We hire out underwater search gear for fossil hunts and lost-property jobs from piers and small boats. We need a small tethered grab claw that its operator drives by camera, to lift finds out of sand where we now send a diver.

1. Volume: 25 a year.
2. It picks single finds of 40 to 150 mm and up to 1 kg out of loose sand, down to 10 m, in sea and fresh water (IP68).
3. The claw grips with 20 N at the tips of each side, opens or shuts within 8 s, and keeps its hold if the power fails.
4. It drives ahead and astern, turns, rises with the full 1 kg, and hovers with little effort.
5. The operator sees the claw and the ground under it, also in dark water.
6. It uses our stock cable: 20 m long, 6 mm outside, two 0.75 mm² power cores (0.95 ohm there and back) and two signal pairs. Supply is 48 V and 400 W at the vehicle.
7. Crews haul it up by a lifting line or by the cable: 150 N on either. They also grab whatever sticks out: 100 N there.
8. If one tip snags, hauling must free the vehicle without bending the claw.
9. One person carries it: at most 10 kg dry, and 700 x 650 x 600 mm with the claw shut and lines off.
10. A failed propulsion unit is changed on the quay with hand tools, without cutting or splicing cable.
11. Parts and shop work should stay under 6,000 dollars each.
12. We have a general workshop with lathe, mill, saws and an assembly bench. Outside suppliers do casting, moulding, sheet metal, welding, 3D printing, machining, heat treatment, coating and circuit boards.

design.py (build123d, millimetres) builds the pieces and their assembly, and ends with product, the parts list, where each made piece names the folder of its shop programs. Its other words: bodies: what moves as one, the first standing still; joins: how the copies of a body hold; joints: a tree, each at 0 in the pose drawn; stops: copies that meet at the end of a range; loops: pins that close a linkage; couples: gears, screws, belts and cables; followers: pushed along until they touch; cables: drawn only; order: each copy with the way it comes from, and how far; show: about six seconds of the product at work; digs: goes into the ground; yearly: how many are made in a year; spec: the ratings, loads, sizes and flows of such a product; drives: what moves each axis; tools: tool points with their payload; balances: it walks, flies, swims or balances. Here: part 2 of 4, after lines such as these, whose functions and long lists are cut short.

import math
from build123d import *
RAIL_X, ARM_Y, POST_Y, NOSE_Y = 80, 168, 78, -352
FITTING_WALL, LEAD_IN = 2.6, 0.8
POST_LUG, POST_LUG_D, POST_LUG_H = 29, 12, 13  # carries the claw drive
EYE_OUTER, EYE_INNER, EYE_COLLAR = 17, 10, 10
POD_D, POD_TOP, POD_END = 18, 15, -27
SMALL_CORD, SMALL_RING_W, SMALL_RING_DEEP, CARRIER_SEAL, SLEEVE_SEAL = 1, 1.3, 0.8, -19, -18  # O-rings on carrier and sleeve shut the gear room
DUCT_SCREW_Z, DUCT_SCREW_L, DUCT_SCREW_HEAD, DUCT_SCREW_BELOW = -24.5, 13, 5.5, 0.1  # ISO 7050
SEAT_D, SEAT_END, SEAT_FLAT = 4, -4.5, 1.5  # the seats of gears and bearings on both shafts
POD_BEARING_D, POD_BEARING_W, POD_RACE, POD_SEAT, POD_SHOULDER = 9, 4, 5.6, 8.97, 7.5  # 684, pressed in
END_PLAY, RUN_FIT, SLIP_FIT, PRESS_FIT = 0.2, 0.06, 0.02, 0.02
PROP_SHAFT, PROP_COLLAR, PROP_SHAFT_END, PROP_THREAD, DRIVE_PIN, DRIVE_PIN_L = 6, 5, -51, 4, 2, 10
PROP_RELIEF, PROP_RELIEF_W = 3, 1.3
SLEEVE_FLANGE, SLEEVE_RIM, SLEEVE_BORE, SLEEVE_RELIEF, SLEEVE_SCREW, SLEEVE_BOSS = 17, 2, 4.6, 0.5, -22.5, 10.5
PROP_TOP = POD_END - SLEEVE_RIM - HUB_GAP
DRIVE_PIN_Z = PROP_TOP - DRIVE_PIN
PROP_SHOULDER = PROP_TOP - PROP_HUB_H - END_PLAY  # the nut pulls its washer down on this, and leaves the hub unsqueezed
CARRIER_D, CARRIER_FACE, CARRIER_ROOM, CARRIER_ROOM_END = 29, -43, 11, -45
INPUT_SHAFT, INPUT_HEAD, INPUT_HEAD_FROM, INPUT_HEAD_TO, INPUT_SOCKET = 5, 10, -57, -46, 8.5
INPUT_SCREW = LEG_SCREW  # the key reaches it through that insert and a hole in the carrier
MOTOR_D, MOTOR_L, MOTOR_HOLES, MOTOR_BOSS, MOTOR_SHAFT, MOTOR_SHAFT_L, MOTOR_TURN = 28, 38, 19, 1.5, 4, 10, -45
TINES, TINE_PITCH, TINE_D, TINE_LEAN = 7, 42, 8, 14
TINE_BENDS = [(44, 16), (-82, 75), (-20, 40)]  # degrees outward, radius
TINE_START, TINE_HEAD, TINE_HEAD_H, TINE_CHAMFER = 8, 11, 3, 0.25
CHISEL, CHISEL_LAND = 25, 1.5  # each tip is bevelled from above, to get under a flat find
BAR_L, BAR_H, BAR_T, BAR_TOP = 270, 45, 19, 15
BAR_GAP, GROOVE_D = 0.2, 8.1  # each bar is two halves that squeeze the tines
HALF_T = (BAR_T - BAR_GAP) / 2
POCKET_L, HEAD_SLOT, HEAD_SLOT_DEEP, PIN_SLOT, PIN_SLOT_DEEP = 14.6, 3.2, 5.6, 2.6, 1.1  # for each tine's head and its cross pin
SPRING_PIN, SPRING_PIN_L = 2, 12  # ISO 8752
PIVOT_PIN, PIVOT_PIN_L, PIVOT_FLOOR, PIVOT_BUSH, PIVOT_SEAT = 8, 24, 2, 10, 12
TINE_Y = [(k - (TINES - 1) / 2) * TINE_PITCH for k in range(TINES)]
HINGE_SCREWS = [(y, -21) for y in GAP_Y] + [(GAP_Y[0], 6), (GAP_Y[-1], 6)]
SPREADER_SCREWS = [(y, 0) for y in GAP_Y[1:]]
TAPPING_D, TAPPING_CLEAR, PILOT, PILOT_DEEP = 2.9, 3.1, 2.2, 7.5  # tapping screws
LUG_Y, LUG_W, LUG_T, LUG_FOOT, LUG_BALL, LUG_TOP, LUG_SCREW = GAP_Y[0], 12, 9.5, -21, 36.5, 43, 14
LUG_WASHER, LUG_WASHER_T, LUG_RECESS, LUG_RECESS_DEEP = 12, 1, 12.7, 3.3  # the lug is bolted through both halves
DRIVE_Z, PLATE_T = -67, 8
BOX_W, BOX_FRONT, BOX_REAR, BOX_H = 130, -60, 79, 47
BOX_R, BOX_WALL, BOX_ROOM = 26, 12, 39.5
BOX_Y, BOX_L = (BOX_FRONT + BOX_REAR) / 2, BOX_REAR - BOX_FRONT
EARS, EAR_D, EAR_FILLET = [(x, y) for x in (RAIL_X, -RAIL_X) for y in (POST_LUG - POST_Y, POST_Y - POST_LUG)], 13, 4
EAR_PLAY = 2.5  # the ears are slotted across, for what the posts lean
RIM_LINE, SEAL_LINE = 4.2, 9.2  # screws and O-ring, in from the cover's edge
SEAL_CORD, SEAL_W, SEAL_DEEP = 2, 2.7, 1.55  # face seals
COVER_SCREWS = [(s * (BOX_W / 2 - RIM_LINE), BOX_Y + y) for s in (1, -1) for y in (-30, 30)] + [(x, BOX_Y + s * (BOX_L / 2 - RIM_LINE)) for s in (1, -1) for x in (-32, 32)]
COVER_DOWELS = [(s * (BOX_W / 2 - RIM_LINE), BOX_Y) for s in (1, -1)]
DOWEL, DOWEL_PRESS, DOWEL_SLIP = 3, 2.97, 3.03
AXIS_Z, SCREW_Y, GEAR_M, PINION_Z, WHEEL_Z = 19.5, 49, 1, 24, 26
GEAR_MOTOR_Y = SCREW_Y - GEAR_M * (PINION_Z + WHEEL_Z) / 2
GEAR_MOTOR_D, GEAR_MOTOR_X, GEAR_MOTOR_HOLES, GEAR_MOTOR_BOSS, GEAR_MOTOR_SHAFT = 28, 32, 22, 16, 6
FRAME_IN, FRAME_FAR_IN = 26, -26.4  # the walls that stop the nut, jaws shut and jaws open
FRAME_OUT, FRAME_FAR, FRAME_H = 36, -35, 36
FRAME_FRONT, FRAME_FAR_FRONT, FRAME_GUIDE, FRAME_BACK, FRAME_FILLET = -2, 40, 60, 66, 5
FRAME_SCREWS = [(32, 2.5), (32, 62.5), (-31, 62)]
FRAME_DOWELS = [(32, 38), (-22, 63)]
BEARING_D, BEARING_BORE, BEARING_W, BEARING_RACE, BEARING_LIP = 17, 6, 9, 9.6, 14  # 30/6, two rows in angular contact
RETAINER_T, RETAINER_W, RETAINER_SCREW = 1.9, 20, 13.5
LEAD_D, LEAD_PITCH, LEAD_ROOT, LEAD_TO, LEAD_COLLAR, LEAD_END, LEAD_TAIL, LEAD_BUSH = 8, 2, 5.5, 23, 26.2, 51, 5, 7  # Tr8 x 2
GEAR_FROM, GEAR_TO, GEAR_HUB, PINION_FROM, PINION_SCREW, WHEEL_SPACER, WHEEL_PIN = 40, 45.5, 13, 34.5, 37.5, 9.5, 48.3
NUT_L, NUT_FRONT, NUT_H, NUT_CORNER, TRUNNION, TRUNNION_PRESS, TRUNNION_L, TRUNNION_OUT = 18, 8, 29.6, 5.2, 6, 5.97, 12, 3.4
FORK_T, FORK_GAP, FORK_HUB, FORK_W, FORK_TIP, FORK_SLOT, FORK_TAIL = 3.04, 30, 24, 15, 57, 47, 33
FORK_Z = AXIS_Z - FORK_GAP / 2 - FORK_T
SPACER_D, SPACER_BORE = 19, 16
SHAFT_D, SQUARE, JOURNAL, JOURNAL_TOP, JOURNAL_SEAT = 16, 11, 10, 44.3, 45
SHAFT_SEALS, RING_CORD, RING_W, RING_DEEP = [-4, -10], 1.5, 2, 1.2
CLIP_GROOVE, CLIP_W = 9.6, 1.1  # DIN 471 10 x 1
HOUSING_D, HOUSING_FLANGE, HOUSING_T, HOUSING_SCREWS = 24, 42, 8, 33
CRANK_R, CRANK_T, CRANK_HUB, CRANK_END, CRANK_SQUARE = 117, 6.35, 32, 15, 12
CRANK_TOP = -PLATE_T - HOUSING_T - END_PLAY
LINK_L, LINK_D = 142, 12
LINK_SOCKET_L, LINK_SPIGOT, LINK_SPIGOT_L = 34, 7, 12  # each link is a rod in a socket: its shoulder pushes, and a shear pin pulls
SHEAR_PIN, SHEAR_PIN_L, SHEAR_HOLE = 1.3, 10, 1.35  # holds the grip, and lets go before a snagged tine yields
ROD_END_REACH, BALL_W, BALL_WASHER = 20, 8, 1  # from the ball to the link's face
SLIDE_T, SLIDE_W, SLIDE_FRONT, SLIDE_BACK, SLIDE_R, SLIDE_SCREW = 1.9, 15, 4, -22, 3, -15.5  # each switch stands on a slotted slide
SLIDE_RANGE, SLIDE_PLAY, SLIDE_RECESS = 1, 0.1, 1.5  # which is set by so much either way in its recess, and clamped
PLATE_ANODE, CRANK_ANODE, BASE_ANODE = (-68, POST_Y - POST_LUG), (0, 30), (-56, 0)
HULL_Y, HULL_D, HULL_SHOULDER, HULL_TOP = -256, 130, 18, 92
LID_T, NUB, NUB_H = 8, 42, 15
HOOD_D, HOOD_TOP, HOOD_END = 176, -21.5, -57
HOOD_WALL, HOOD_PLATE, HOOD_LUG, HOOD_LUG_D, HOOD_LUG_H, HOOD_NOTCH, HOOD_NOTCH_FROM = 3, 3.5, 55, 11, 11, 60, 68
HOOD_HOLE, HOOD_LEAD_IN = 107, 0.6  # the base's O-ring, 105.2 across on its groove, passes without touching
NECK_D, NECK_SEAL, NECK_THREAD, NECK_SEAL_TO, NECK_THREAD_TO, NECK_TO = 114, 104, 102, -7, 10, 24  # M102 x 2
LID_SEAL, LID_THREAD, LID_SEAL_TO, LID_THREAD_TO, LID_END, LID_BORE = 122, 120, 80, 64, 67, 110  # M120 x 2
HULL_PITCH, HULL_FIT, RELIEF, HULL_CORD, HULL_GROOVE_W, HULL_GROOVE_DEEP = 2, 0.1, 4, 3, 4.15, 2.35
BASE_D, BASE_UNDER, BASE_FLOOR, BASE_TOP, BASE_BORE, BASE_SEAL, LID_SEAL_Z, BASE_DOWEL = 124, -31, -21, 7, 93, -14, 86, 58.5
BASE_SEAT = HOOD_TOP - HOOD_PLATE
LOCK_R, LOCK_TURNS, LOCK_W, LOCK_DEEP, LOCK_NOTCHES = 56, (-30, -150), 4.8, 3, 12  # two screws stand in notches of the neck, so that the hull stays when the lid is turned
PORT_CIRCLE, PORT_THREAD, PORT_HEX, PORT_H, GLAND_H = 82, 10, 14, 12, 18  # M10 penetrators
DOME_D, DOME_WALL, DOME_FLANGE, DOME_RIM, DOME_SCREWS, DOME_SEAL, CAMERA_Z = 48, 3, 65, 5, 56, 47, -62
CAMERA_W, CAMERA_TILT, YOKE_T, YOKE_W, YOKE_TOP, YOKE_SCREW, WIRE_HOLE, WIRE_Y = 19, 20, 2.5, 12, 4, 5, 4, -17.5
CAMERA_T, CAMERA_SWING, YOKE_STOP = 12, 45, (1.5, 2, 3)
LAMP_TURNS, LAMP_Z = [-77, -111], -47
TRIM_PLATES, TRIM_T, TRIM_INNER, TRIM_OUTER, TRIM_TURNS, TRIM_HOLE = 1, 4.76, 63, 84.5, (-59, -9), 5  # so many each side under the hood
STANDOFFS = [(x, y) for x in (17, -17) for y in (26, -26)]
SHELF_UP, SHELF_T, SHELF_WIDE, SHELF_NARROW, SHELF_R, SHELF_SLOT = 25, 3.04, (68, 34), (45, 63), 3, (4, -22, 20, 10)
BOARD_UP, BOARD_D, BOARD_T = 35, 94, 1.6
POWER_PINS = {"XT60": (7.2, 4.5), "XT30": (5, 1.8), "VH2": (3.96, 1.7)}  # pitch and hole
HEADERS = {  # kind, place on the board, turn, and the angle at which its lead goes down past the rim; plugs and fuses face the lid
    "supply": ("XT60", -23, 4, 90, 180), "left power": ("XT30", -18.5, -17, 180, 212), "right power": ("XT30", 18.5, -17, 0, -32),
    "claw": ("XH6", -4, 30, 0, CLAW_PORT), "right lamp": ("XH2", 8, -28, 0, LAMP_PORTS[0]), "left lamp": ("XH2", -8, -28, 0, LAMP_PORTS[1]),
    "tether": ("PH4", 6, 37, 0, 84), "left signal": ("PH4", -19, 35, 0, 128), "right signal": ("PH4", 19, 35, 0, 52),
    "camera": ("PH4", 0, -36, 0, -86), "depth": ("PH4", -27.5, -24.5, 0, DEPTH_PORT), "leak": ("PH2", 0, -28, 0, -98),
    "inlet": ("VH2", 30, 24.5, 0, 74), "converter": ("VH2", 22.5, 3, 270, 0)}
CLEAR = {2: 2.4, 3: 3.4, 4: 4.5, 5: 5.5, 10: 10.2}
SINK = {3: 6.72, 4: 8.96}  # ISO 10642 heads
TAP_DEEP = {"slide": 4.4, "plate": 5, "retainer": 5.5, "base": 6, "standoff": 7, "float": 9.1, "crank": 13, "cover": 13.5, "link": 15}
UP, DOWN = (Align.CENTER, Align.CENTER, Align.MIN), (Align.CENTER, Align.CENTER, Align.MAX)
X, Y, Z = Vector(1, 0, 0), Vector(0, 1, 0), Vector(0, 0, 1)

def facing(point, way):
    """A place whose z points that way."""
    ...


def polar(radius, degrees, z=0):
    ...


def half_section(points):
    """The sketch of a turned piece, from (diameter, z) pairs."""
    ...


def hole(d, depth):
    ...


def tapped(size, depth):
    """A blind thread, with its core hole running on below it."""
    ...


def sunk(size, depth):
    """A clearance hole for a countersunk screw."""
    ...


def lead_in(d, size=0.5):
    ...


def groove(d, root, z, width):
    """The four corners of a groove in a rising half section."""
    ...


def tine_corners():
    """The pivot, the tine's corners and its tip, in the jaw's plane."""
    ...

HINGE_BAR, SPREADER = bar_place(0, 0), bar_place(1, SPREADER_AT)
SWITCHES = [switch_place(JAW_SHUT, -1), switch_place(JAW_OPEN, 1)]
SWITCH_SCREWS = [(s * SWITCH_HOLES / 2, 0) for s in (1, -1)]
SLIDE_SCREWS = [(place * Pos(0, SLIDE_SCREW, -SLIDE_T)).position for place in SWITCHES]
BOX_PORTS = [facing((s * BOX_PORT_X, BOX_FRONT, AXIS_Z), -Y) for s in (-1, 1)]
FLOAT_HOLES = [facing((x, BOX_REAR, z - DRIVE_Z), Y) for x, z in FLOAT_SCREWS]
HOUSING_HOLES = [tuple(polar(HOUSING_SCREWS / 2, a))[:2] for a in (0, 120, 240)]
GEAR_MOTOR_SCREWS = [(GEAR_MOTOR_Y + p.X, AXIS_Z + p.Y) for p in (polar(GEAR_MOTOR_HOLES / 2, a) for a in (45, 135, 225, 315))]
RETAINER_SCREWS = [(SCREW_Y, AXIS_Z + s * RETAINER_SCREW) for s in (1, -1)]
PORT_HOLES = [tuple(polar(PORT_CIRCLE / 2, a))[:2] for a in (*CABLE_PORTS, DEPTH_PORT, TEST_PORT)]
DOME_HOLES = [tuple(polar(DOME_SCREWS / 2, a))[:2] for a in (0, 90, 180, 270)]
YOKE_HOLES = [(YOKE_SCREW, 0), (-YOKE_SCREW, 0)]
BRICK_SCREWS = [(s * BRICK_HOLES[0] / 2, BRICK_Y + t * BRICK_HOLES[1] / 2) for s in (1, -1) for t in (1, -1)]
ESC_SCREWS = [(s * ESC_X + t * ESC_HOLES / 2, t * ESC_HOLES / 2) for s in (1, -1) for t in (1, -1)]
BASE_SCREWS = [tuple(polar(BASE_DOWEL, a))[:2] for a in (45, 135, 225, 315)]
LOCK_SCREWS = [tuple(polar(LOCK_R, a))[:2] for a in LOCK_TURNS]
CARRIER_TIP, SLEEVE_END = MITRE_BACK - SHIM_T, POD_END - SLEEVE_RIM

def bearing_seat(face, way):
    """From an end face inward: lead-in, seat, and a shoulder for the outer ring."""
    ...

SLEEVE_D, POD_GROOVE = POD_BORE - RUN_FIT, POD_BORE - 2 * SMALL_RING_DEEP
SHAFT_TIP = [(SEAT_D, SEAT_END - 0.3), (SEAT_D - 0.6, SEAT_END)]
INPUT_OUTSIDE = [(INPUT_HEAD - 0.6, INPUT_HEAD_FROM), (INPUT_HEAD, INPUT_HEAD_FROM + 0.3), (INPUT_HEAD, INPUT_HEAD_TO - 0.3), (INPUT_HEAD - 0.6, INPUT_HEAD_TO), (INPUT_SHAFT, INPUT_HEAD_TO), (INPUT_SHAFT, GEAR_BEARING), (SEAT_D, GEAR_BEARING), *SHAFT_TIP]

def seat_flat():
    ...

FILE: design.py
def make_input_shaft():
    with BuildPart() as shaft:
        revolve(half_section([(0, INPUT_HEAD_FROM), *INPUT_OUTSIDE, (0, SEAT_END)]))
        seat_flat()
        with Locations(facing((0, 0, INPUT_HEAD_FROM), -Z)):
            hole(MOTOR_SHAFT, INPUT_SOCKET)
            lead_in(MOTOR_SHAFT, 0.3)
        with Locations(facing((INPUT_HEAD / 2, 0, INPUT_SCREW), X)):
            hole(3, INPUT_HEAD / 2)  # M3
    return shaft.part


PROP_THREAD_BLANK = [(PROP_THREAD - 1, PROP_SHAFT_END), (PROP_THREAD, PROP_SHAFT_END + 0.5)]
PROP_SHAFT_OUTSIDE = [*PROP_THREAD_BLANK, *groove(PROP_THREAD, PROP_RELIEF, PROP_SHOULDER - PROP_RELIEF_W / 2, PROP_RELIEF_W)[:3], (PROP_SHAFT, PROP_SHOULDER), (PROP_SHAFT, PROP_TOP),
                      (PROP_COLLAR, PROP_TOP), (PROP_COLLAR, SLEEVE_END), (SEAT_D, SLEEVE_END), *SHAFT_TIP]


def make_propeller_shaft():
    with BuildPart() as shaft:
        revolve(half_section([(0, PROP_SHAFT_END), *PROP_SHAFT_OUTSIDE, (0, SEAT_END)]))
        seat_flat()
        with Locations(facing((PROP_SHAFT / 2, 0, DRIVE_PIN_Z), X)):
            hole(DRIVE_PIN - PRESS_FIT, PROP_SHAFT)
    return shaft.part


SLEEVE_OUTSIDE = [(SLEEVE_FLANGE - 1, SLEEVE_END), (SLEEVE_FLANGE, SLEEVE_END + 0.5), (SLEEVE_FLANGE, POD_END), (SLEEVE_D, POD_END),
                  *groove(SLEEVE_D, POD_GROOVE, SLEEVE_SEAL, SMALL_RING_W), (SLEEVE_D, CARRIER_TIP - 0.5), (SLEEVE_D - 1, CARRIER_TIP)]
SLEEVE_UPPER, SLEEVE_LOWER = ([*bearing_seat(face, way), *[(d, face + (POD_BEARING_W + SLEEVE_RELIEF) * way) for d in (POD_SHOULDER, SLEEVE_BORE)]] for face, way in ((CARRIER_TIP, -1), (SLEEVE_END, 1)))


def make_shaft_sleeve():
    """A cartridge with a ball bearing at each end. Their seals, the carrier's and the two O-rings keep the grease on the gears and the sea out."""
    with BuildPart() as sleeve:
        revolve(half_section(SLEEVE_OUTSIDE + SLEEVE_UPPER + SLEEVE_LOWER[::-1]))
        with Locations(facing((SLEEVE_D / 2, 0, SLEEVE_SCREW), X)):
            hole(3, SLEEVE_D / 2)  # M3
    return sleeve.part


# ================================================================ Jaw
def chisel_place():
    """On the edge of a tine's tip: x runs back up the bevel, and z points out of it."""
    heel, tip = tine_corners()[-2:]
    back = (heel - tip).normalized()
    up, slope = back.cross(Y), math.radians(CHISEL)
    return Location(Plane(tip + up * (CHISEL_LAND - TINE_D / 2), x_dir=back * math.cos(slope) + up * math.sin(slope), z_dir=up * math.cos(slope) - back * math.sin(slope)))


CHISEL_L = (TINE_D - CHISEL_LAND) / math.sin(math.radians(CHISEL))


def make_tine():
    corners = tine_corners()
    start = corners[1].normalized() * TINE_START
    with BuildPart() as tine:
        with BuildLine() as path:
            FilletPolyline(start, *corners[1:], radius=[radius for _, radius in TINE_BENDS])
        with BuildSketch(Plane(start, z_dir=corners[1])):
            Circle(TINE_D / 2)
        sweep(path=path.wire())
        with Locations(facing(start, corners[1])):
            Cylinder(TINE_HEAD / 2, TINE_HEAD_H, align=UP)
        chamfer(tine.faces().sort_by_distance(corners[-1])[0].edges(), TINE_CHAMFER)
        with Locations(chisel_place() * Pos(CHISEL_L / 2, 0)):
            Box(CHISEL_L + TINE_D, 2 * TINE_D, TINE_D, align=UP, mode=Mode.SUBTRACT)
        with Locations(facing(SPREADER.position, Y)):  # the cross pin lies on the neutral axis
            Cylinder(SPRING_PIN / 2, 2 * TINE_D, mode=Mode.SUBTRACT)
    return tine.part


GROOVE_Z = BAR_GAP / 2 + (GROOVE_D - TINE_D) / 2  # the grooves' axis above the joint face
HEAD_SLOT_Y = -TINE_START - TINE_HEAD_H + HEAD_SLOT / 2


def bar_half(top, groove_top, pocket_y, pocket_w, pocket_deep):
    """Half a bar, with its joint face on z = 0. Each tine has a groove, and a pocket across it that keeps it from sliding."""
    with Locations((0, top - BAR_H / 2, 0)):
        Box(BAR_L, BAR_H, HALF_T, align=DOWN)
    with Locations(*[facing((x, groove_top, GROOVE_Z), Y) for x in TINE_Y]):
        hole(GROOVE_D, BAR_H + 2)
    with BuildSketch(mode=Mode.PRIVATE) as pockets:
        with Locations(*[(x, pocket_y) for x in TINE_Y]):
            SlotOverall(POCKET_L, pocket_w)
    extrude(pockets.sketch, -pocket_deep, mode=Mode.SUBTRACT)


def hinge_half(screw_d, screw_depth):
    with BuildPart() as half:
        bar_half(BAR_TOP, HEAD_SLOT_Y, HEAD_SLOT_Y, HEAD_SLOT, HEAD_SLOT_DEEP)
        with Locations(*[facing((s * (BAR_L / 2 - PIVOT_SEAT), 0, BAR_GAP / 2), X * s) for s in (1, -1)]):  # seats of the pivot bushes
            Cylinder(PIVOT_BUSH / 2, PIVOT_SEAT, align=UP, mode=Mode.SUBTRACT)
            Sphere(PIVOT_BUSH / 2, mode=Mode.SUBTRACT)
        with Locations(*HINGE_SCREWS):
            hole(screw_d, screw_depth)
    return half.part


def make_inner_hinge_bar():
    return hinge_half(TAPPING_CLEAR, HALF_T)


def make_outer_hinge_bar():
    return hinge_half(PILOT, PILOT_DEEP)


def make_inner_spreader():
    with BuildPart() as half:
        bar_half(BAR_H / 2, BAR_H / 2 + 1, 0, PIN_SLOT, PIN_SLOT_DEEP)
        with Locations(*SPREADER_SCREWS):
            hole(TAPPING_CLEAR, HALF_T)
        with Locations((LUG_Y, LUG_SCREW), (LUG_Y, -LUG_SCREW)):
            hole(CLEAR[4], HALF_T)
    return half.part


def make_outer_spreader():
    with BuildPart() as half:
        bar_half(BAR_H / 2, BAR_H / 2 + 1, 0, PIN_SLOT, PIN_SLOT_DEEP)
        with Locations(*[(-x, y) for x, y in SPREADER_SCREWS]):
            hole(PILOT, PILOT_DEEP)
        with Locations(*[facing((-LUG_Y, s * LUG_SCREW, -HALF_T), -Z) for s in (1, -1)]):
            hole(CLEAR[4], HALF_T)
            hole(LUG_RECESS, LUG_RECESS_DEEP)
    return half.part


def jaw_lug_outline():
    with BuildSketch(mode=Mode.PRIVATE) as plan:
        with Locations((0, (LUG_TOP + LUG_FOOT) / 2)):
            RectangleRounded(LUG_W, LUG_TOP - LUG_FOOT, 1)
    return plan.sketch


def make_jaw_lug():
    with BuildPart() as lug:
        extrude(jaw_lug_outline(), -LUG_T)
        with Locations((0, LUG_SCREW), (0, -LUG_SCREW)):
            hole(4, LUG_T)  # M4
        with Locations(facing((-LUG_W / 2, LUG_BALL, -LUG_T / 2), -X)):
            hole(5, LUG_W)  # M5
    return lug.part


# Rod and socket are drawn along z, from the link's face at the jaw to its face at the crank.
LINK_END = LINK_L - 2 * ROD_END_REACH
LINK_ROD_L = LINK_END - LINK_SOCKET_L
LINK_TIP, SHEAR_Z, SHEAR_GROOVE, LINK_BORE_L = LINK_ROD_L + LINK_SPIGOT_L, LINK_ROD_L + LINK_SPIGOT_L / 2, LINK_D - 2 * SMALL_RING_DEEP, LINK_SPIGOT_L + 1
LINK_OUTSIDE = [(LINK_D - 2, 0), (LINK_D, 1), (LINK_D, LINK_ROD_L), (LINK_SPIGOT - RUN_FIT, LINK_ROD_L), (LINK_SPIGOT - RUN_FIT, LINK_TIP - 0.5), (LINK_SPIGOT - RUN_FIT - 1, LINK_TIP)]
LINK_SOCKET_OUTSIDE = [(LINK_D, LINK_ROD_L), *groove(LINK_D, SHEAR_GROOVE, SHEAR_Z, SMALL_RING_W), (LINK_D, LINK_END - 1), (LINK_D - 2, LINK_END)]


def shear_hole():
    with Locations(facing((LINK_D / 2, 0, SHEAR_Z), X)):
        hole(SHEAR_HOLE, LINK_D)


def make_link_rod():
    with BuildPart() as rod:
        revolve(half_section([(0, 0), *LINK_OUTSIDE, (0, LINK_TIP)]))
        with Locations(facing((0, 0, 0), -Z)):
            tapped(5, TAP_DEEP["link"])
        shear_hole()
    return rod.part


def make_link_socket():
    """An O-ring in its groove keeps the shear pin in. When the pin has gone, the rod draws out and the jaw swings free."""
    with BuildPart() as socket:
        revolve(half_section([(0, LINK_ROD_L), *LINK_SOCKET_OUTSIDE, (0, LINK_END)]))
        with Locations((0, 0, LINK_END)):
            tapped(5, TAP_DEEP["link"])
        with Locations(facing((0, 0, LINK_ROD_L), -Z)):
            hole(LINK_SPIGOT, LINK_BORE_L)
            lead_in(LINK_SPIGOT)
        shear_hole()
    return socket.part


# ================================================================ Claw drive
def box_outline(inset=0):
    """The drive box in plan, so far in from its edge."""
    with BuildSketch(mode=Mode.PRIVATE) as plan:
        with Locations((0, BOX_Y)):
            RectangleRounded(BOX_W - 2 * inset, BOX_L - 2 * inset, BOX_R - inset)
    return plan.sketch


def drive_plate_outline():
    with BuildSketch(mode=Mode.PRIVATE) as plan:
        add(box_outline())
        with GridLocations(0, 2 * (POST_Y - POST_LUG), 1, 2):
            SlotCenterToCenter(2 * RAIL_X + EAR_PLAY, EAR_D)
        fillet(plan.vertices().filter_by(lambda v: abs(abs(abs(v.Y) - POST_Y + POST_LUG) - EAR_D / 2) < 0.01 and abs(v.X) < RAIL_X - 1), EAR_FILLET)
    return plan.sketch


def ear_slots():
    with BuildSketch(mode=Mode.PRIVATE) as plan:
        with Locations(*EARS):
            SlotCenterToCenter(EAR_PLAY, CLEAR[5])
    return plan.sketch


def slide_outline(side=0, end=0):
    """A switch's slide in plan, or its recess with so much room at the sides and ends."""
    with BuildSketch(mode=Mode.PRIVATE) as plan:
        with Locations((0, (SLIDE_FRONT + SLIDE_BACK) / 2)):
            RectangleRounded(SLIDE_W + 2 * side, SLIDE_FRONT - SLIDE_BACK + 2 * end, SLIDE_R)
    return plan.sketch


def slide_recesses():
    return [place * Pos(0, 0, -SLIDE_T) * slide_outline(SLIDE_PLAY, SLIDE_RANGE) for place in SWITCHES]


def switch_slide_outline():
    with BuildSketch(mode=Mode.PRIVATE) as plan:
        add(slide_outline())
        with Locations((0, SLIDE_SCREW)):
            SlotCenterToCenter(2 * SLIDE_RANGE, CLEAR[3], rotation=90, mode=Mode.SUBTRACT)
    return plan.sketch


def make_switch_slide():
    with BuildPart() as slide:
        extrude(switch_slide_outline(), SLIDE_T)
        with Locations(*[(x, y, SLIDE_T) for x, y in SWITCH_SCREWS]):
            hole(2, SLIDE_T)  # M2
    return slide.part


def make_drive_plate():
    with BuildPart() as plate:
        extrude(drive_plate_outline(), PLATE_T, dir=-Z)
        with BuildSketch():  # groove for the cover's O-ring
            add(box_outline(SEAL_LINE - SEAL_W / 2))
            add(box_outline(SEAL_LINE + SEAL_W / 2), mode=Mode.SUBTRACT)
        extrude(amount=-SEAL_DEEP, mode=Mode.SUBTRACT)
        hole(HOUSING_D, PLATE_T)
        extrude(ear_slots(), PLATE_T, dir=-Z, mode=Mode.SUBTRACT)
        for places, d in (([PLATE_ANODE], 4), (COVER_SCREWS, CLEAR[4]), (COVER_DOWELS, DOWEL_PRESS)):
            with Locations(*places):
                hole(d, PLATE_T)
        with Locations(*FRAME_DOWELS):
            hole(DOWEL_PRESS, 4)
        with Locations(*FRAME_SCREWS, *[facing((x, y, -PLATE_T), -Z) for x, y in HOUSING_HOLES]):
            tapped(3, TAP_DEEP["plate"])
        for recess in slide_recesses():
            extrude(recess, SLIDE_RECESS, dir=Z, mode=Mode.SUBTRACT)
        with Locations(*SLIDE_SCREWS):
            tapped(3, TAP_DEEP["slide"])
        with Locations(facing((0, 0, -PLATE_T), -Z)):
            lead_in(HOUSING_D, LEAD_IN)
    return plate.part


def make_drive_cover():
    with BuildPart() as cover:
        extrude(box_outline(), BOX_H)
        chamfer(cover.edges().group_by(Axis.Z)[-1], 1)
        extrude(box_outline(BOX_WALL), BOX_ROOM, mode=Mode.SUBTRACT)
        with Locations(facing((0, 0, BOX_ROOM), -Z)):  # the crank shaft's upper bearing
            hole(JOURNAL, JOURNAL_SEAT - BOX_ROOM)
        with Locations(*[facing((x, y, 0), -Z) for x, y in COVER_SCREWS]):
            tapped(4, TAP_DEEP["cover"])
        with Locations(*[facing((x, y, 0), -Z) for x, y in COVER_DOWELS]):
            hole(DOWEL_SLIP, 6)
        with Locations(*BOX_PORTS):
            hole(CLEAR[PORT_THREAD], BOX_WALL)
        with Locations(*FLOAT_HOLES):
            tapped(4, TAP_DEEP["float"])
    return cover.part


def screw_frame_outline():
    with BuildSketch(mode=Mode.PRIVATE) as plan:
        Polygon((FRAME_IN, FRAME_FRONT), (FRAME_OUT, FRAME_FRONT), (FRAME_OUT, FRAME_BACK), (FRAME_FAR, FRAME_BACK), (FRAME_FAR, FRAME_FAR_FRONT), (FRAME_FAR_IN, FRAME_FAR_FRONT), (FRAME_FAR_IN, FRAME_GUIDE), (FRAME_IN, FRAME_GUIDE), align=None)
        inside = lambda v: abs(v.Y - FRAME_GUIDE) < 0.01
        fillet(plan.vertices().filter_by(inside, reverse=True), 1)
        fillet(plan.vertices().filter_by(inside), FRAME_FILLET)
    return plan.sketch


def make_screw_frame():
    with BuildPart() as frame:
        extrude(screw_frame_outline(), FRAME_H)
        with Locations(*[(x, y, FRAME_H) for x, y in FRAME_SCREWS]):
            hole(CLEAR[3], FRAME_H)
        with Locations(*[facing((x, y, 0), -Z) for x, y in FRAME_DOWELS]):
            hole(DOWEL_SLIP, 4.5)
        with Locations(facing((FRAME_OUT, SCREW_Y, AXIS_Z), X)):
            hole(BEARING_D, BEARING_W)
            hole(BEARING_LIP, FRAME_OUT - FRAME_IN + 0.5)
            hole(LEAD_BUSH, FRAME_OUT - FRAME_FAR)
        with Locations(facing((FRAME_OUT, GEAR_MOTOR_Y, AXIS_Z), X)):
            hole(GEAR_MOTOR_BOSS + 0.1, FRAME_OUT - FRAME_IN)
        with Locations(*[facing((FRAME_OUT, y, z), X) for y, z in GEAR_MOTOR_SCREWS]):
            hole(CLEAR[3], FRAME_OUT - FRAME_IN)
        with Locations(*[facing((FRAME_OUT, y, z), X) for y, z in RETAINER_SCREWS]):
            hole(3, FRAME_OUT - FRAME_IN)  # M3
        with Locations(facing((GEAR_MOTOR_X, GEAR_MOTOR_Y, AXIS_Z), X)):
            hole(GEAR_MOTOR_D + 0.6, GEAR_MOTOR_X - FRAME_IN)
    return frame.part


def retainer_outline():
    with BuildSketch(mode=Mode.PRIVATE) as plan:
        RectangleRounded(2 * RETAINER_SCREW + 9, RETAINER_W, 4)
        Circle(BEARING_LIP / 2, mode=Mode.SUBTRACT)
        with GridLocations(2 * RETAINER_SCREW, 0, 2, 1):
            Circle(CLEAR[3] / 2, mode=Mode.SUBTRACT)
    return plan.sketch


def make_bearing_retainer():
    with BuildPart() as retainer:
        extrude(retainer_outline(), RETAINER_T)
    return retainer.part


# The lead screw and the gears are drawn along z, which is the drive's x.
BEARING_X, LEAD_FROM = FRAME_OUT - BEARING_W, FRAME_FAR_IN + END_PLAY
LEAD_OUTSIDE = [(LEAD_TAIL - RUN_FIT - 1, FRAME_FAR - 1), (LEAD_TAIL - RUN_FIT, FRAME_FAR - 0.5), (LEAD_TAIL - RUN_FIT, LEAD_FROM), (LEAD_ROOT, LEAD_FROM), (LEAD_D, LEAD_FROM + (LEAD_D - LEAD_ROOT) / 2),
                *groove(LEAD_D, LEAD_ROOT, (LEAD_TO + LEAD_COLLAR) / 2, LEAD_COLLAR - LEAD_TO), (LEAD_D, BEARING_X), (BEARING_BORE, BEARING_X), (BEARING_BORE, LEAD_END - 0.5), (BEARING_BORE - 1, LEAD_END)]


def make_lead_screw():
    with BuildPart() as screw:
        revolve(half_section([(0, FRAME_FAR - 1), *LEAD_OUTSIDE, (0, LEAD_END)]))
        with Locations(facing((BEARING_BORE / 2, 0, WHEEL_PIN), X)):
            hole(SPRING_PIN, BEARING_BORE)
    return screw.part


NUT_BACK, NUT_THREAD, NUT_PITCH = FRAME_GUIDE - SCREW_Y - 0.1, 12, 1


def nut_carrier_outline():
    with BuildSketch(mode=Mode.PRIVATE) as plan:
        with Locations((0, (NUT_BACK - NUT_FRONT) / 2)):
            Rectangle(NUT_L, NUT_BACK + NUT_FRONT)
        fillet(plan.vertices().group_by(Axis.Y)[-1], NUT_CORNER)
        fillet(plan.vertices().group_by(Axis.Y)[0], 1)
    return plan.sketch

def make_nut_carrier():
    with BuildPart() as nut:
        extrude(nut_carrier_outline(), NUT_H / 2, both=True)
        with Locations(facing(X * NUT_L / 2, X)):
            hole(NUT_THREAD, NUT_L)  # M12 x 1, for the bought nut
        with Locations(facing(Y * NUT_BACK, Y)):
            hole(3, NUT_BACK)  # M3
        with Locations((0, 0, NUT_H / 2)):
            hole(TRUNNION_PRESS, NUT_H)  # reamed through, so that both trunnions stand in line
    return nut.part


BACKLASH = 0.08


def spur_teeth(teeth):
    """Involute teeth of 20 degrees, with one tooth on +x."""
    pitch = GEAR_M * teeth / 2
    base, root, tip = pitch * math.cos(math.radians(20)), pitch - 1.25 * GEAR_M, pitch + GEAR_M
    involute = lambda r: math.degrees(math.tan(math.acos(base / r)) - math.acos(base / r))
    half = lambda r: math.degrees((math.pi * GEAR_M / 2 - BACKLASH) / (2 * pitch)) + involute(pitch) - involute(r)
    radii = [base + (tip - base) * k / 4 for k in range(5)]
    with BuildSketch(Plane.XY.offset(GEAR_FROM), mode=Mode.PRIVATE) as wheel:
        with BuildLine():
            for k in range(teeth):
                turn = 360 * k / teeth
                for side in (-1, 1):
                    Line(polar(root, turn + side * half(base)), polar(base, turn + side * half(base)))
                    Spline(*[polar(r, turn + side * half(r)) for r in radii])
                ThreePointArc(*[polar(tip, turn + side * half(tip)) for side in (-1, 0, 1)])
                ThreePointArc(polar(root, turn + half(base)), polar(root, turn + 180 / teeth), polar(root, turn + 360 / teeth - half(base)))
        make_face()
    return wheel.sketch


PINION_D, WHEEL_D = GEAR_M * (PINION_Z + 2), GEAR_M * (WHEEL_Z + 2)
PINION_OUTSIDE = [(GEAR_HUB - 0.6, PINION_FROM), (GEAR_HUB, PINION_FROM + 0.3), (GEAR_HUB, GEAR_FROM), (PINION_D, GEAR_FROM), (PINION_D, GEAR_TO)]
WHEEL_OUTSIDE = [(WHEEL_SPACER, FRAME_OUT), (WHEEL_SPACER, GEAR_FROM), (WHEEL_D, GEAR_FROM), (WHEEL_D, GEAR_TO), (GEAR_HUB, GEAR_TO), (GEAR_HUB, LEAD_END - 0.3), (GEAR_HUB - 0.6, LEAD_END)]


def make_motor_pinion():
    with BuildPart() as pinion:
        revolve(half_section([(0, PINION_FROM), *PINION_OUTSIDE[:3], (0, GEAR_FROM)]))
        extrude(spur_teeth(PINION_Z), GEAR_TO - GEAR_FROM, dir=Z)
        with Locations(facing((0, 0, PINION_FROM), -Z)):
            hole(GEAR_MOTOR_SHAFT, GEAR_TO - PINION_FROM)
            lead_in(GEAR_MOTOR_SHAFT, 0.3)
        with Locations(facing((GEAR_HUB / 2, 0, PINION_SCREW), X)):
            hole(3, GEAR_HUB / 2)  # M3
    return pinion.part


def make_screw_wheel():
    with BuildPart() as wheel:
        revolve(half_section([(0, FRAME_OUT), WHEEL_OUTSIDE[0], (WHEEL_SPACER, GEAR_TO), *WHEEL_OUTSIDE[4:], (0, LEAD_END)]))
        extrude(spur_teeth(WHEEL_Z), GEAR_TO - GEAR_FROM, dir=Z)
        with Locations(facing((0, 0, FRAME_OUT), -Z)):
            hole(BEARING_BORE + SLIP_FIT, LEAD_END - FRAME_OUT)
            lead_in(BEARING_BORE + SLIP_FIT, 0.3)
        with Locations(facing((GEAR_HUB / 2, 0, WHEEL_PIN), X)):
            hole(SPRING_PIN, GEAR_HUB)
    return wheel.part


def fork_outline():
    with BuildSketch(mode=Mode.PRIVATE) as plan:
        with Locations((0, (FORK_TIP - FORK_TAIL) / 2)):
            RectangleRounded(FORK_W, FORK_TIP + FORK_TAIL, 2)
        Circle(FORK_HUB / 2)
        fillet(plan.vertices().filter_by(lambda v: abs(v.Y) < FORK_HUB / 2 and abs(v.Y) > 1), 5)
    return plan.sketch


FORK_SLOT_W = TRUNNION + 0.15  # with room for what hardening moves the prongs


def make_fork_plate():
    with BuildPart() as fork:
        extrude(fork_outline(), FORK_T)
        with BuildSketch():
            Rectangle(SQUARE, SQUARE)
            with Locations((0, FORK_TIP)):
                SlotCenterToCenter(2 * (FORK_TIP - FORK_SLOT), FORK_SLOT_W, rotation=90)
        extrude(amount=FORK_T, mode=Mode.SUBTRACT)
    return fork.part


def make_fork_spacer():
    with BuildPart() as spacer:
        Cylinder(SPACER_D / 2, FORK_GAP, align=UP)
        Cylinder(SPACER_BORE / 2, FORK_GAP, align=UP, mode=Mode.SUBTRACT)
    return spacer.part


SHAFT_FOOT, FORK_TOP, SHAFT_FIT = CRANK_TOP - CRANK_T + END_PLAY, AXIS_Z + FORK_GAP / 2 + FORK_T, SHAFT_D - RUN_FIT
SHAFT_OUTSIDE = [(SHAFT_FIT - 3, SHAFT_FOOT), (SHAFT_FIT, SHAFT_FOOT + 1.5), *[p for z in sorted(SHAFT_SEALS) for p in groove(SHAFT_FIT, SHAFT_D - 2 * RING_DEEP, z, RING_W)], (SHAFT_FIT, FORK_TOP - 1.5), (SHAFT_FIT - 3, FORK_TOP),
                 *groove(JOURNAL - RUN_FIT, CLIP_GROOVE, FORK_TOP + CLIP_W / 2, CLIP_W)[1:], (JOURNAL - RUN_FIT, JOURNAL_TOP - 0.8), (JOURNAL - RUN_FIT - 1.6, JOURNAL_TOP)]


def make_crank_shaft():
    with BuildPart() as shaft:
        revolve(half_section([(0, SHAFT_FOOT), *SHAFT_OUTSIDE, (0, JOURNAL_TOP)]))
        for z, length, square in ((FORK_Z, FORK_TOP - FORK_Z, SQUARE), (CRANK_TOP, -CRANK_T, CRANK_SQUARE)):  # squares for the fork and the crank
            with BuildSketch(Plane.XY.offset(z)):
                Circle(SHAFT_D)
                Rectangle(square - RUN_FIT, square - RUN_FIT, mode=Mode.SUBTRACT)
            extrude(amount=length, mode=Mode.SUBTRACT)
        with Locations(facing((0, 0, SHAFT_FOOT), -Z)):
            tapped(5, TAP_DEEP["crank"])
    return shaft.part


HOUSING_END, HOUSING_TOP, HOUSING_FIT, HOUSING_SEAL = -PLATE_T - HOUSING_T, FORK_Z - 0.1, HOUSING_D - RUN_FIT, -PLATE_T / 2
HOUSING_OUTSIDE = [(HOUSING_FLANGE - 1, HOUSING_END), (HOUSING_FLANGE, HOUSING_END + 0.5), (HOUSING_FLANGE, -PLATE_T), (HOUSING_FIT, -PLATE_T), *groove(HOUSING_FIT, HOUSING_D - 2 * RING_DEEP, HOUSING_SEAL, RING_W), (HOUSING_FIT, HOUSING_TOP - 0.5), (HOUSING_FIT - 1, HOUSING_TOP)]
HOUSING_INSIDE = [(SHAFT_D + 0.6, HOUSING_TOP), (SHAFT_D, HOUSING_TOP - 0.3), (SHAFT_D, HOUSING_END + 2), (SHAFT_D + 1.4, HOUSING_END)]


def make_crank_bearing():
    with BuildPart() as bearing:
        revolve(half_section(HOUSING_OUTSIDE + HOUSING_INSIDE))
        with Locations(*[facing((x, y, HOUSING_END), -Z) for x, y in HOUSING_HOLES]):
            sunk(3, HOUSING_T)
    return bearing.part


def crank_outline():
    slope = math.degrees(math.asin((CRANK_HUB - CRANK_END) / 2 / CRANK_R))
    hub, end = polar(CRANK_HUB / 2, slope), polar(CRANK_END / 2, slope) + Y * CRANK_R
    with BuildSketch(mode=Mode.PRIVATE) as plan:
        with BuildLine():
            for s in (1, -1):
                Line((s * hub.X, hub.Y), (s * end.X, end.Y))
                Line((s * hub.X, -hub.Y), (s * end.X, -end.Y))
                ThreePointArc((s * hub.X, hub.Y), (s * CRANK_HUB / 2, 0), (s * hub.X, -hub.Y))
                ThreePointArc((end.X, s * end.Y), (0, s * (CRANK_R + CRANK_END / 2)), (-end.X, s * end.Y))
        make_face()
    return plan.sketch


def make_crank():
    with BuildPart() as crank:
        extrude(crank_outline(), CRANK_T, dir=Z)
        Box(CRANK_SQUARE, CRANK_SQUARE, CRANK_T, align=UP, mode=Mode.SUBTRACT)
        with Locations((0, CRANK_R, CRANK_T), (0, -CRANK_R, CRANK_T)):
            hole(5, CRANK_T)  # M5
        with Locations((*CRANK_ANODE, CRANK_T)):
            hole(4, CRANK_T)  # M4
    return crank.part


# ================================================================ Camera housing
THREAD_DEPTH = 2.2  # of M x 2, on the diameter
HULL_OUTSIDE = [(NECK_D - 1, HOOD_TOP), (NECK_D, HOOD_TOP + 0.5), (NECK_D, HULL_SHOULDER), (HULL_D - 2, HULL_SHOULDER), (HULL_D, HULL_SHOULDER + 1), (HULL_D, HULL_TOP - 0.3), (HULL_D - 0.6, HULL_TOP)]


def hull_mouth(face, seal, seal_to, thread, thread_to, way):
    """From an end face inward: lead-in, seal bore and thread."""
    return [(seal + 2, face), (seal, face + 2.5 * way), (seal, seal_to), (thread, seal_to + way), (thread, thread_to), (thread - THREAD_DEPTH, thread_to)]


HULL_UPPER = [*hull_mouth(HULL_TOP, LID_SEAL, LID_SEAL_TO, LID_THREAD, LID_THREAD_TO, -1), (LID_THREAD - THREAD_DEPTH, NECK_TO), (NECK_THREAD - THREAD_DEPTH, NECK_TO)]
HULL_LOWER = hull_mouth(HOOD_TOP, NECK_SEAL, NECK_SEAL_TO, NECK_THREAD, NECK_THREAD_TO, 1)


def lock_notches():
    with BuildSketch(Plane.XY.offset(HOOD_TOP), mode=Mode.PRIVATE) as plan:
        with PolarLocations(LOCK_R + LOCK_W / 2, LOCK_NOTCHES):
            SlotCenterToCenter(LOCK_W, LOCK_W)
    return plan.sketch


def make_hull():
    with BuildPart() as hull:
        revolve(half_section(HULL_OUTSIDE + HULL_UPPER + HULL_LOWER[::-1]))
        extrude(lock_notches(), LOCK_DEEP, dir=Z, mode=Mode.SUBTRACT)
    return hull.part


LID_TOP, LID_FIT = HULL_TOP + LID_T, LID_SEAL - HULL_FIT
LID_OUTSIDE = [(LID_THREAD - 3, LID_END), (LID_THREAD, LID_END + 1.5), (LID_THREAD, LID_SEAL_TO + 1 - RELIEF), (LID_THREAD - 3, LID_SEAL_TO + 1 - RELIEF), (LID_THREAD - 3, LID_SEAL_TO + 1), (LID_FIT, LID_SEAL_TO + 1),
               *groove(LID_FIT, LID_FIT - 2 * HULL_GROOVE_DEEP, LID_SEAL_Z, HULL_GROOVE_W), (LID_FIT, HULL_TOP), (HULL_D - 0.6, HULL_TOP), (HULL_D, HULL_TOP + 0.3), (HULL_D, LID_TOP - 1), (HULL_D - 2, LID_TOP)]
LID_INSIDE = [(0, HULL_TOP), (LID_BORE, HULL_TOP), (LID_BORE, LID_END + 0.5), (LID_BORE + 1, LID_END)]


def nub_outline():
    with BuildSketch(Plane.XY.offset(LID_TOP), mode=Mode.PRIVATE) as plan:
        RectangleRounded(NUB, NUB, 1)
    return plan.sketch


def make_lid():
    with BuildPart() as lid:
        revolve(half_section([*LID_OUTSIDE, (0, LID_TOP), *LID_INSIDE]))
        extrude(nub_outline(), NUB_H)  # the square that a spanner takes
    return lid.part


BASE_FIT = NECK_SEAL - HULL_FIT
BASE_OUTSIDE = [(BASE_D - 1, BASE_UNDER), (BASE_D, BASE_UNDER + 0.5), (BASE_D, BASE_SEAT), (BASE_FIT, BASE_SEAT), *groove(BASE_FIT, BASE_FIT - 2 * HULL_GROOVE_DEEP, BASE_SEAL, HULL_GROOVE_W),
                *groove(BASE_FIT, NECK_THREAD - 3, NECK_SEAL_TO - 1 + RELIEF / 2, RELIEF)[:3], (NECK_THREAD, NECK_SEAL_TO - 1 + RELIEF), (NECK_THREAD, BASE_TOP - 1.5), (NECK_THREAD - 3, BASE_TOP)]
BASE_INSIDE = [(BASE_BORE + 1, BASE_TOP), (BASE_BORE, BASE_TOP - 0.5), (BASE_BORE, BASE_FLOOR), (0, BASE_FLOOR)]


def make_hull_base():
    under = lambda places: [facing((x, y, BASE_UNDER), -Z) for x, y in places]
    with BuildPart() as base:
        revolve(half_section([(0, BASE_UNDER), *BASE_OUTSIDE, *BASE_INSIDE]))
        with BuildSketch(Plane.XY.offset(BASE_UNDER)):  # groove for the dome's O-ring
            Circle((DOME_SEAL + SEAL_W) / 2)
            Circle((DOME_SEAL - SEAL_W) / 2, mode=Mode.SUBTRACT)
        extrude(amount=SEAL_DEEP, mode=Mode.SUBTRACT)
        for places, d in ((PORT_HOLES, PORT_THREAD), ([(0, WIRE_Y)], WIRE_HOLE), ([(BASE_DOWEL, 0)], DOWEL_PRESS), (BASE_SCREWS, 3), ([*LOCK_SCREWS, BASE_ANODE], 4)):
            with Locations(*under(places)):
                hole(d, BASE_FLOOR - BASE_UNDER)
        with Locations(*under(DOME_HOLES + YOKE_HOLES), *[(x, y, BASE_FLOOR) for x, y in BRICK_SCREWS]):
            tapped(3, TAP_DEEP["base"])
        with Locations(*[(x, y, BASE_FLOOR) for x, y in STANDOFFS]):
            tapped(3, TAP_DEEP["standoff"])
    return base.part


HOOD_SCREWS = [(s * HOOD_LUG, t * HOOD_LUG) for s in (1, -1) for t in (1, -1)]
LAMP_SCREWS = [facing(polar(HOOD_D / 2, a, LAMP_Z), polar(1, a)) for a in LAMP_TURNS]


def make_hood():
    with BuildPart() as hood:
        with Locations((0, 0, HOOD_END)):
            Cylinder(HOOD_D / 2, HOOD_TOP - HOOD_END, align=UP)
            fillet(hood.edges().filter_by(GeomType.CIRCLE), 1)
            Cylinder(HOOD_D / 2 - HOOD_WALL, BASE_SEAT - HOOD_END, align=UP, mode=Mode.SUBTRACT)
        with BuildSketch(Plane.XY.offset(HOOD_TOP)):
            Circle(HOOD_HOLE / 2)
            with Locations(*HOOD_SCREWS):
                Circle(CLEAR[4] / 2)
            for point in (*LOCK_SCREWS, BASE_ANODE):  # notches for the tips of these screws
                SlotCenterPoint(Vector(point) / 2, point, CLEAR[4])
            with Locations((BASE_DOWEL, 0)):
                Circle(DOWEL / 2 + 0.15)
            with Locations((0, HOOD_NOTCH_FROM)):  # the cables' way out
                RectangleRounded(HOOD_NOTCH, HOOD_NOTCH, 6, align=(Align.CENTER, Align.MIN))
        extrude(amount=HOOD_END - HOOD_TOP, mode=Mode.SUBTRACT)
        with Locations(Pos(0, 0, HOOD_TOP), facing((0, 0, BASE_SEAT), -Z)):
            lead_in(HOOD_HOLE, HOOD_LEAD_IN)
        with Locations(*[(x, y, HOOD_TOP) for x, y in BASE_SCREWS]):
            sunk(3, HOOD_PLATE)
        with Locations(*LAMP_SCREWS):
            hole(CLEAR[4], HOOD_WALL + 1)
    return hood.part


def trim_plate_outline():
    with BuildSketch(mode=Mode.PRIVATE) as plan:
        Circle(TRIM_OUTER)
        Circle(TRIM_INNER, mode=Mode.SUBTRACT)
        Polygon((0, 0), *[polar(HOOD_D, turn) for turn in TRIM_TURNS], align=None, mode=Mode.INTERSECT)
        fillet(plan.vertices(), 2)
        with Locations((HOOD_LUG, -HOOD_LUG)):
            Circle(TRIM_HOLE / 2, mode=Mode.SUBTRACT)
    return plan.sketch


def make_trim_plate():
    """The housing lifts the nose under water; these make it hang as level there as in air. The hood's skirt keeps them from turning."""
    with BuildPart() as plate:
        extrude(trim_plate_outline(), TRIM_T, dir=Z)
    return plate.part


def make_camera_yoke():
    drop, swing = CAMERA_Z - BASE_UNDER, math.radians(CAMERA_SWING)
    with BuildPart() as yoke:
        with BuildSketch(Plane.YZ):
            with Locations((0, drop)):
                Rectangle(YOKE_W, -drop, align=(Align.CENTER, Align.MIN))
                Circle(YOKE_W / 2)
                Circle(CLEAR[2] / 2, mode=Mode.SUBTRACT)
        extrude(amount=CAMERA_W / 2 + YOKE_T, both=True)
        with Locations((0, 0, -YOKE_TOP)):
            Box(CAMERA_W, YOKE_W, YOKE_W - drop, align=DOWN, mode=Mode.SUBTRACT)
        with Locations((0, 0, drop + CAMERA_T / 2 / math.cos(swing) + YOKE_STOP[1] / 2 * math.tan(swing))):  # the camera's back meets these stops
            with GridLocations(CAMERA_W - YOKE_STOP[0], 0, 2, 1):
                Box(*YOKE_STOP, align=UP)
        with Locations(*YOKE_HOLES):
            hole(CLEAR[3], YOKE_TOP)
    return yoke.part


def shelf_outline():
    with BuildSketch(mode=Mode.PRIVATE) as plan:
        Rectangle(*SHELF_WIDE)
        Rectangle(*SHELF_NARROW)
        fillet(plan.vertices(), SHELF_R)
        with Locations(*STANDOFFS):
            Circle(CLEAR[3] / 2, mode=Mode.SUBTRACT)
        with Locations(SHELF_SLOT[:2]):  # for the leads of camera and leak probe
            SlotOverall(*SHELF_SLOT[2:], mode=Mode.SUBTRACT)
    return plan.sketch


def make_shelf():
    with BuildPart() as shelf:
        extrude(shelf_outline(), SHELF_T)
        with Locations(*[(x, y, SHELF_T) for x, y in ESC_SCREWS]):
            hole(3, SHELF_T)  # M3
    return shelf.part


def make_controller_board():
    with BuildPart() as board:
        Cylinder(BOARD_D / 2, BOARD_T, align=UP)
        with Locations(*[(x, y, BOARD_T) for x, y in STANDOFFS]):
            hole(3.2, BOARD_T)
        for kind, x, y, turn, _ in HEADERS.values():
            if kind in POWER_PINS:
                pitch, d = POWER_PINS[kind]
                with Locations(Pos(x, y, BOARD_T) * Rot(0, 0, turn)), GridLocations(pitch, 0, 2, 1):
                    hole(d, BOARD_T)
    return board.part


# ================================================================ Standard parts
CAP_HEAD = {2: (3.8, 2, 1.5), 3: (5.5, 3, 2.5), 4: (7, 4, 3), 5: (8.5, 5, 4)}  # ISO 4762: across, high, key
BUTTON_HEAD = {3: (5.7, 1.65, 2), 4: (7.6, 2.2, 2.5)}  # ISO 7380
TAPPING_HEAD, TAPPING_HEAD_H, TAPPING_TIP, TAPPING_PITCH = 5.5, 2.4, 2.3, 1.1
JAM_NUT, LOCK_NUT, PORT_NUT = (5, 8, 2.5), (4, 7, 5), (10, 16, 5)  # thread, across flats, high


def hexagon(flats, z, height, mode=Mode.ADD):
    with BuildSketch(Plane.XY.offset(z), mode=Mode.PRIVATE) as plan:
        RegularPolygon(flats / 2, 6, major_radius=False)
    extrude(plan.sketch, height, mode=mode)


def shank(d, length):
    return [(0, -length), (0.8 * d, -length), (d, 0.1 * d - length)]


def make_cap_screw(d, length):
    across, high, key = CAP_HEAD[d]
    with BuildPart() as screw:
        revolve(half_section([*shank(d, length), (d, 0), (across, 0), (across, 0.9 * high), (across - 0.2 * high, high), (0, high)]))
        hexagon(key, high, -0.55 * high, Mode.SUBTRACT)
    return screw.part


def make_button_screw(d, length):
    across, high, key = BUTTON_HEAD[d]
    with BuildPart() as screw:
        with BuildSketch(Plane.XZ):
            with BuildLine():
                Polyline((0.65 * key, high), (0, high), *[(w / 2, z) for w, z in shank(d, length)], (d / 2, 0), (across / 2, 0), (across / 2, 0.15 * high))
                RadiusArc((0.65 * key, high), (across / 2, 0.15 * high), d)
            make_face()
        revolve()
        hexagon(key, high, -0.6 * high, Mode.SUBTRACT)
    return screw.part


def make_sunk_screw(d, length):
    with BuildPart() as screw:
        revolve(half_section([*shank(d, length), (d, (d - SINK[d]) / 2), (SINK[d], 0), (0, 0)]))
        hexagon(BUTTON_HEAD[d][2], 0, -0.4 * d, Mode.SUBTRACT)
    return screw.part


def make_set_screw(length):
    with BuildPart() as screw:
        revolve(half_section([*shank(3, length), (3, 0), (0, 0)]))
        hexagon(1.5, 0, -1.5, Mode.SUBTRACT)
    return screw.part


def tapping_tip(length):
    return [(0, -length), (0.6, -length), (TAPPING_D, TAPPING_TIP - length)]


def cross_recess(z):
    with Locations((0, 0, z)):
        for turn in (0, 90):
            Box(3, 0.7, 1.4, rotation=(0, 0, turn), align=DOWN, mode=Mode.SUBTRACT)


def make_tapping_screw(length):
    with BuildPart() as screw:
        revolve(half_section([*tapping_tip(length), (TAPPING_D, 0), (TAPPING_HEAD, 0), (TAPPING_HEAD, TAPPING_HEAD_H), (0, TAPPING_HEAD_H)]))
        fillet(screw.edges().group_by(Axis.Z)[-1], 1)
        cross_recess(TAPPING_HEAD_H)
    return screw.part


DUCT_SCREW_NECK = (TAPPING_D - DUCT_SCREW_HEAD) / 2


def make_duct_screw():
    with BuildPart() as screw:
        revolve(half_section([*tapping_tip(DUCT_SCREW_L), (TAPPING_D, DUCT_SCREW_NECK), (DUCT_SCREW_HEAD, 0), (0, 0)]))
        cross_recess(0)
    return screw.part


def make_nut(d, flats, high, collar=0):
    with BuildPart() as nut:
        hexagon(flats, 0, high - collar)
        Cylinder(flats / 2 - 0.2, high, align=UP)
        Cylinder(d / 2, high, align=UP, mode=Mode.SUBTRACT)
    return nut.part


def make_ring(bore, outside, length, align=UP):
    """A washer, an insert or a bearing's ring."""
    with BuildPart() as ring:
        Cylinder(outside / 2, length, align=align)
        Cylinder(bore / 2, length, align=align, mode=Mode.SUBTRACT)
    return ring.part


def make_dowel(d, length):
    with BuildPart() as dowel:
        Cylinder(d / 2, length, align=UP)
        chamfer(dowel.edges().filter_by(GeomType.CIRCLE), 0.1 * d)
    return dowel.part


def make_o_ring(bore, cord):
    with BuildPart() as ring:
        Torus((bore + cord) / 2, cord / 2)
    return ring.part


def make_cover_seal():
    """A round O-ring, as it lies in the drive plate's groove."""
    with BuildPart() as seal:
        with BuildSketch(Plane((BOX_W / 2 - SEAL_LINE, BOX_Y, 0), x_dir=X, z_dir=Y)):
            Circle(SEAL_CORD / 2)
        sweep(path=box_outline(SEAL_LINE).wire())
    return seal.part


def make_flanged_bush(bore, outside, length, flange):
    with BuildPart() as bush:
        revolve(half_section([(bore, 1 - length), (outside - 0.9, 1 - length), (outside, 1.8 - length), (outside, 0), (flange, 0), (flange, 1), (bore + 0.6, 1), (bore, 0.7)]))
    return bush.part


def make_spring_pin():
    with BuildPart() as pin:
        Cylinder(SPRING_PIN / 2, SPRING_PIN_L)
        chamfer(pin.edges().filter_by(GeomType.CIRCLE), 0.2)
        Cylinder(0.3 * SPRING_PIN, SPRING_PIN_L, mode=Mode.SUBTRACT)
        Box(0.24, SPRING_PIN, SPRING_PIN_L, align=(Align.CENTER, Align.MAX, Align.CENTER), mode=Mode.SUBTRACT)
    return pin.part


CLIP_T, CLIP_LUG, CLIP_BACK, CLIP_GAP, CLIP_EYE = 1, 3.3, 1.8, 2.4, 1.5


def make_circlip():
    inner = CLIP_GROOVE / 2
    with BuildPart() as clip:
        with BuildSketch():
            with Locations((0, 0.2 * CLIP_BACK)):
                Circle(inner + 0.8 * CLIP_BACK)
            Rectangle(CLIP_GAP + 4 * CLIP_EYE, inner + CLIP_LUG, align=(Align.CENTER, Align.MAX))
            Circle(inner + CLIP_LUG, mode=Mode.INTERSECT)
            Circle(inner, mode=Mode.SUBTRACT)
            Rectangle(CLIP_GAP, 2 * inner, align=(Align.CENTER, Align.MAX), mode=Mode.SUBTRACT)
            with Locations(*[(s * (CLIP_GAP / 2 + CLIP_EYE), -6) for s in (1, -1)]):
                Circle(CLIP_EYE / 2, mode=Mode.SUBTRACT)
        extrude(amount=CLIP_T)
    return clip.part


STANDOFF_FLATS, STANDOFF_STUD = 5.5, 6


def make_standoff(length):
    with BuildPart() as standoff:
        hexagon(STANDOFF_FLATS, 0, length)
        revolve(half_section([*shank(3, STANDOFF_STUD), (3, 0), (0, 0)]))
        with Locations((0, 0, length)):
            hole(3, STANDOFF_STUD)
    return standoff.part


EYE_SHANK, EYE_MIDDLE = 9, 1 + EYE_OUTER / 2


def make_eye_bolt():
    with BuildPart() as bolt:
        revolve(half_section([*shank(5, EYE_SHANK), (5, 0), (EYE_COLLAR, 0), (EYE_COLLAR, 1.5), (2, 3.5), (0, 3.5)]))
        with Locations(facing((0, 0, EYE_MIDDLE), Y)):
            Torus((EYE_OUTER + EYE_INNER) / 4, (EYE_OUTER - EYE_INNER) / 4)
    return bolt.part


ROD_END_EYE, ROD_END_W, ROD_END_BALL, ROD_END_L, ROD_END_THREAD = 18, 6, 11.11, 33, 20  # DIN ISO 12240-4, M5


def make_rod_end():
    with BuildPart() as body:
        with Locations(facing((0, 0, 0), Y)):
            Cylinder(ROD_END_EYE / 2, ROD_END_W)
        fillet(body.edges().filter_by(GeomType.CIRCLE), 0.9)
        revolve(half_section([*shank(5, ROD_END_L), (5, ROD_END_THREAD - ROD_END_L), (5.7, 2 - ROD_END_EYE / 2), (0, 2 - ROD_END_EYE / 2)]))
        Sphere(ROD_END_BALL / 2 + 0.03, mode=Mode.SUBTRACT)
    return body.part


def make_rod_end_ball():
    with BuildPart() as ball:
        Sphere(ROD_END_BALL / 2)
        Box(ROD_END_EYE, ROD_END_EYE, BALL_W, mode=Mode.INTERSECT)
        Cylinder(5 / 2, BALL_W, mode=Mode.SUBTRACT)
    return ball.part


# ================================================================ Bought units
MOTOR_THREAD, MOTOR_END, ROTOR_D, AIR_GAP = 5, 6, 13, 0.4
OUTLET_D, OUTLET_L = 7, 3  # the cable is moulded in with the windings


def make_thruster_stator():
    with BuildPart() as stator:
        Cylinder(MOTOR_D / 2, MOTOR_L, align=DOWN)
        chamfer(stator.edges().filter_by(GeomType.CIRCLE), 0.6)
        Cylinder((CARRIER_ROOM - RUN_FIT) / 2, MOTOR_BOSS, align=UP)
        with Locations((0, 0, MOTOR_BOSS)):
            hole(MOTOR_SHAFT + 0.05, MOTOR_L)
        with Locations((0, 0, -MOTOR_END)):
            hole(ROTOR_D + 2 * AIR_GAP, MOTOR_L - 2 * MOTOR_END)
        with GridLocations(0, MOTOR_HOLES, 1, 2):
            hole(3, MOTOR_THREAD)
        with Locations((0, 0, -MOTOR_L)):
            Cylinder(OUTLET_D / 2, OUTLET_L, align=DOWN)
    return stator.part


def make_thruster_rotor():
    with BuildPart() as rotor:
        with Locations((0, 0, MOTOR_SHAFT_L)):
            Cylinder((MOTOR_SHAFT - SLIP_FIT) / 2, MOTOR_SHAFT_L + MOTOR_L - 2, align=DOWN)
        chamfer(rotor.edges().group_by(Axis.Z)[-1], 0.3)
        with Locations((0, 0, -MOTOR_L / 2)):  # the magnets
            Cylinder(ROTOR_D / 2, MOTOR_L - 2 * MOTOR_END - END_PLAY)
        with Locations((SEAT_FLAT, 0, 2 * MOTOR_BOSS)):
            Box(MOTOR_SHAFT, MOTOR_SHAFT, MOTOR_SHAFT_L, align=(Align.MIN, Align.CENTER, Align.MIN), mode=Mode.SUBTRACT)
    return rotor.part
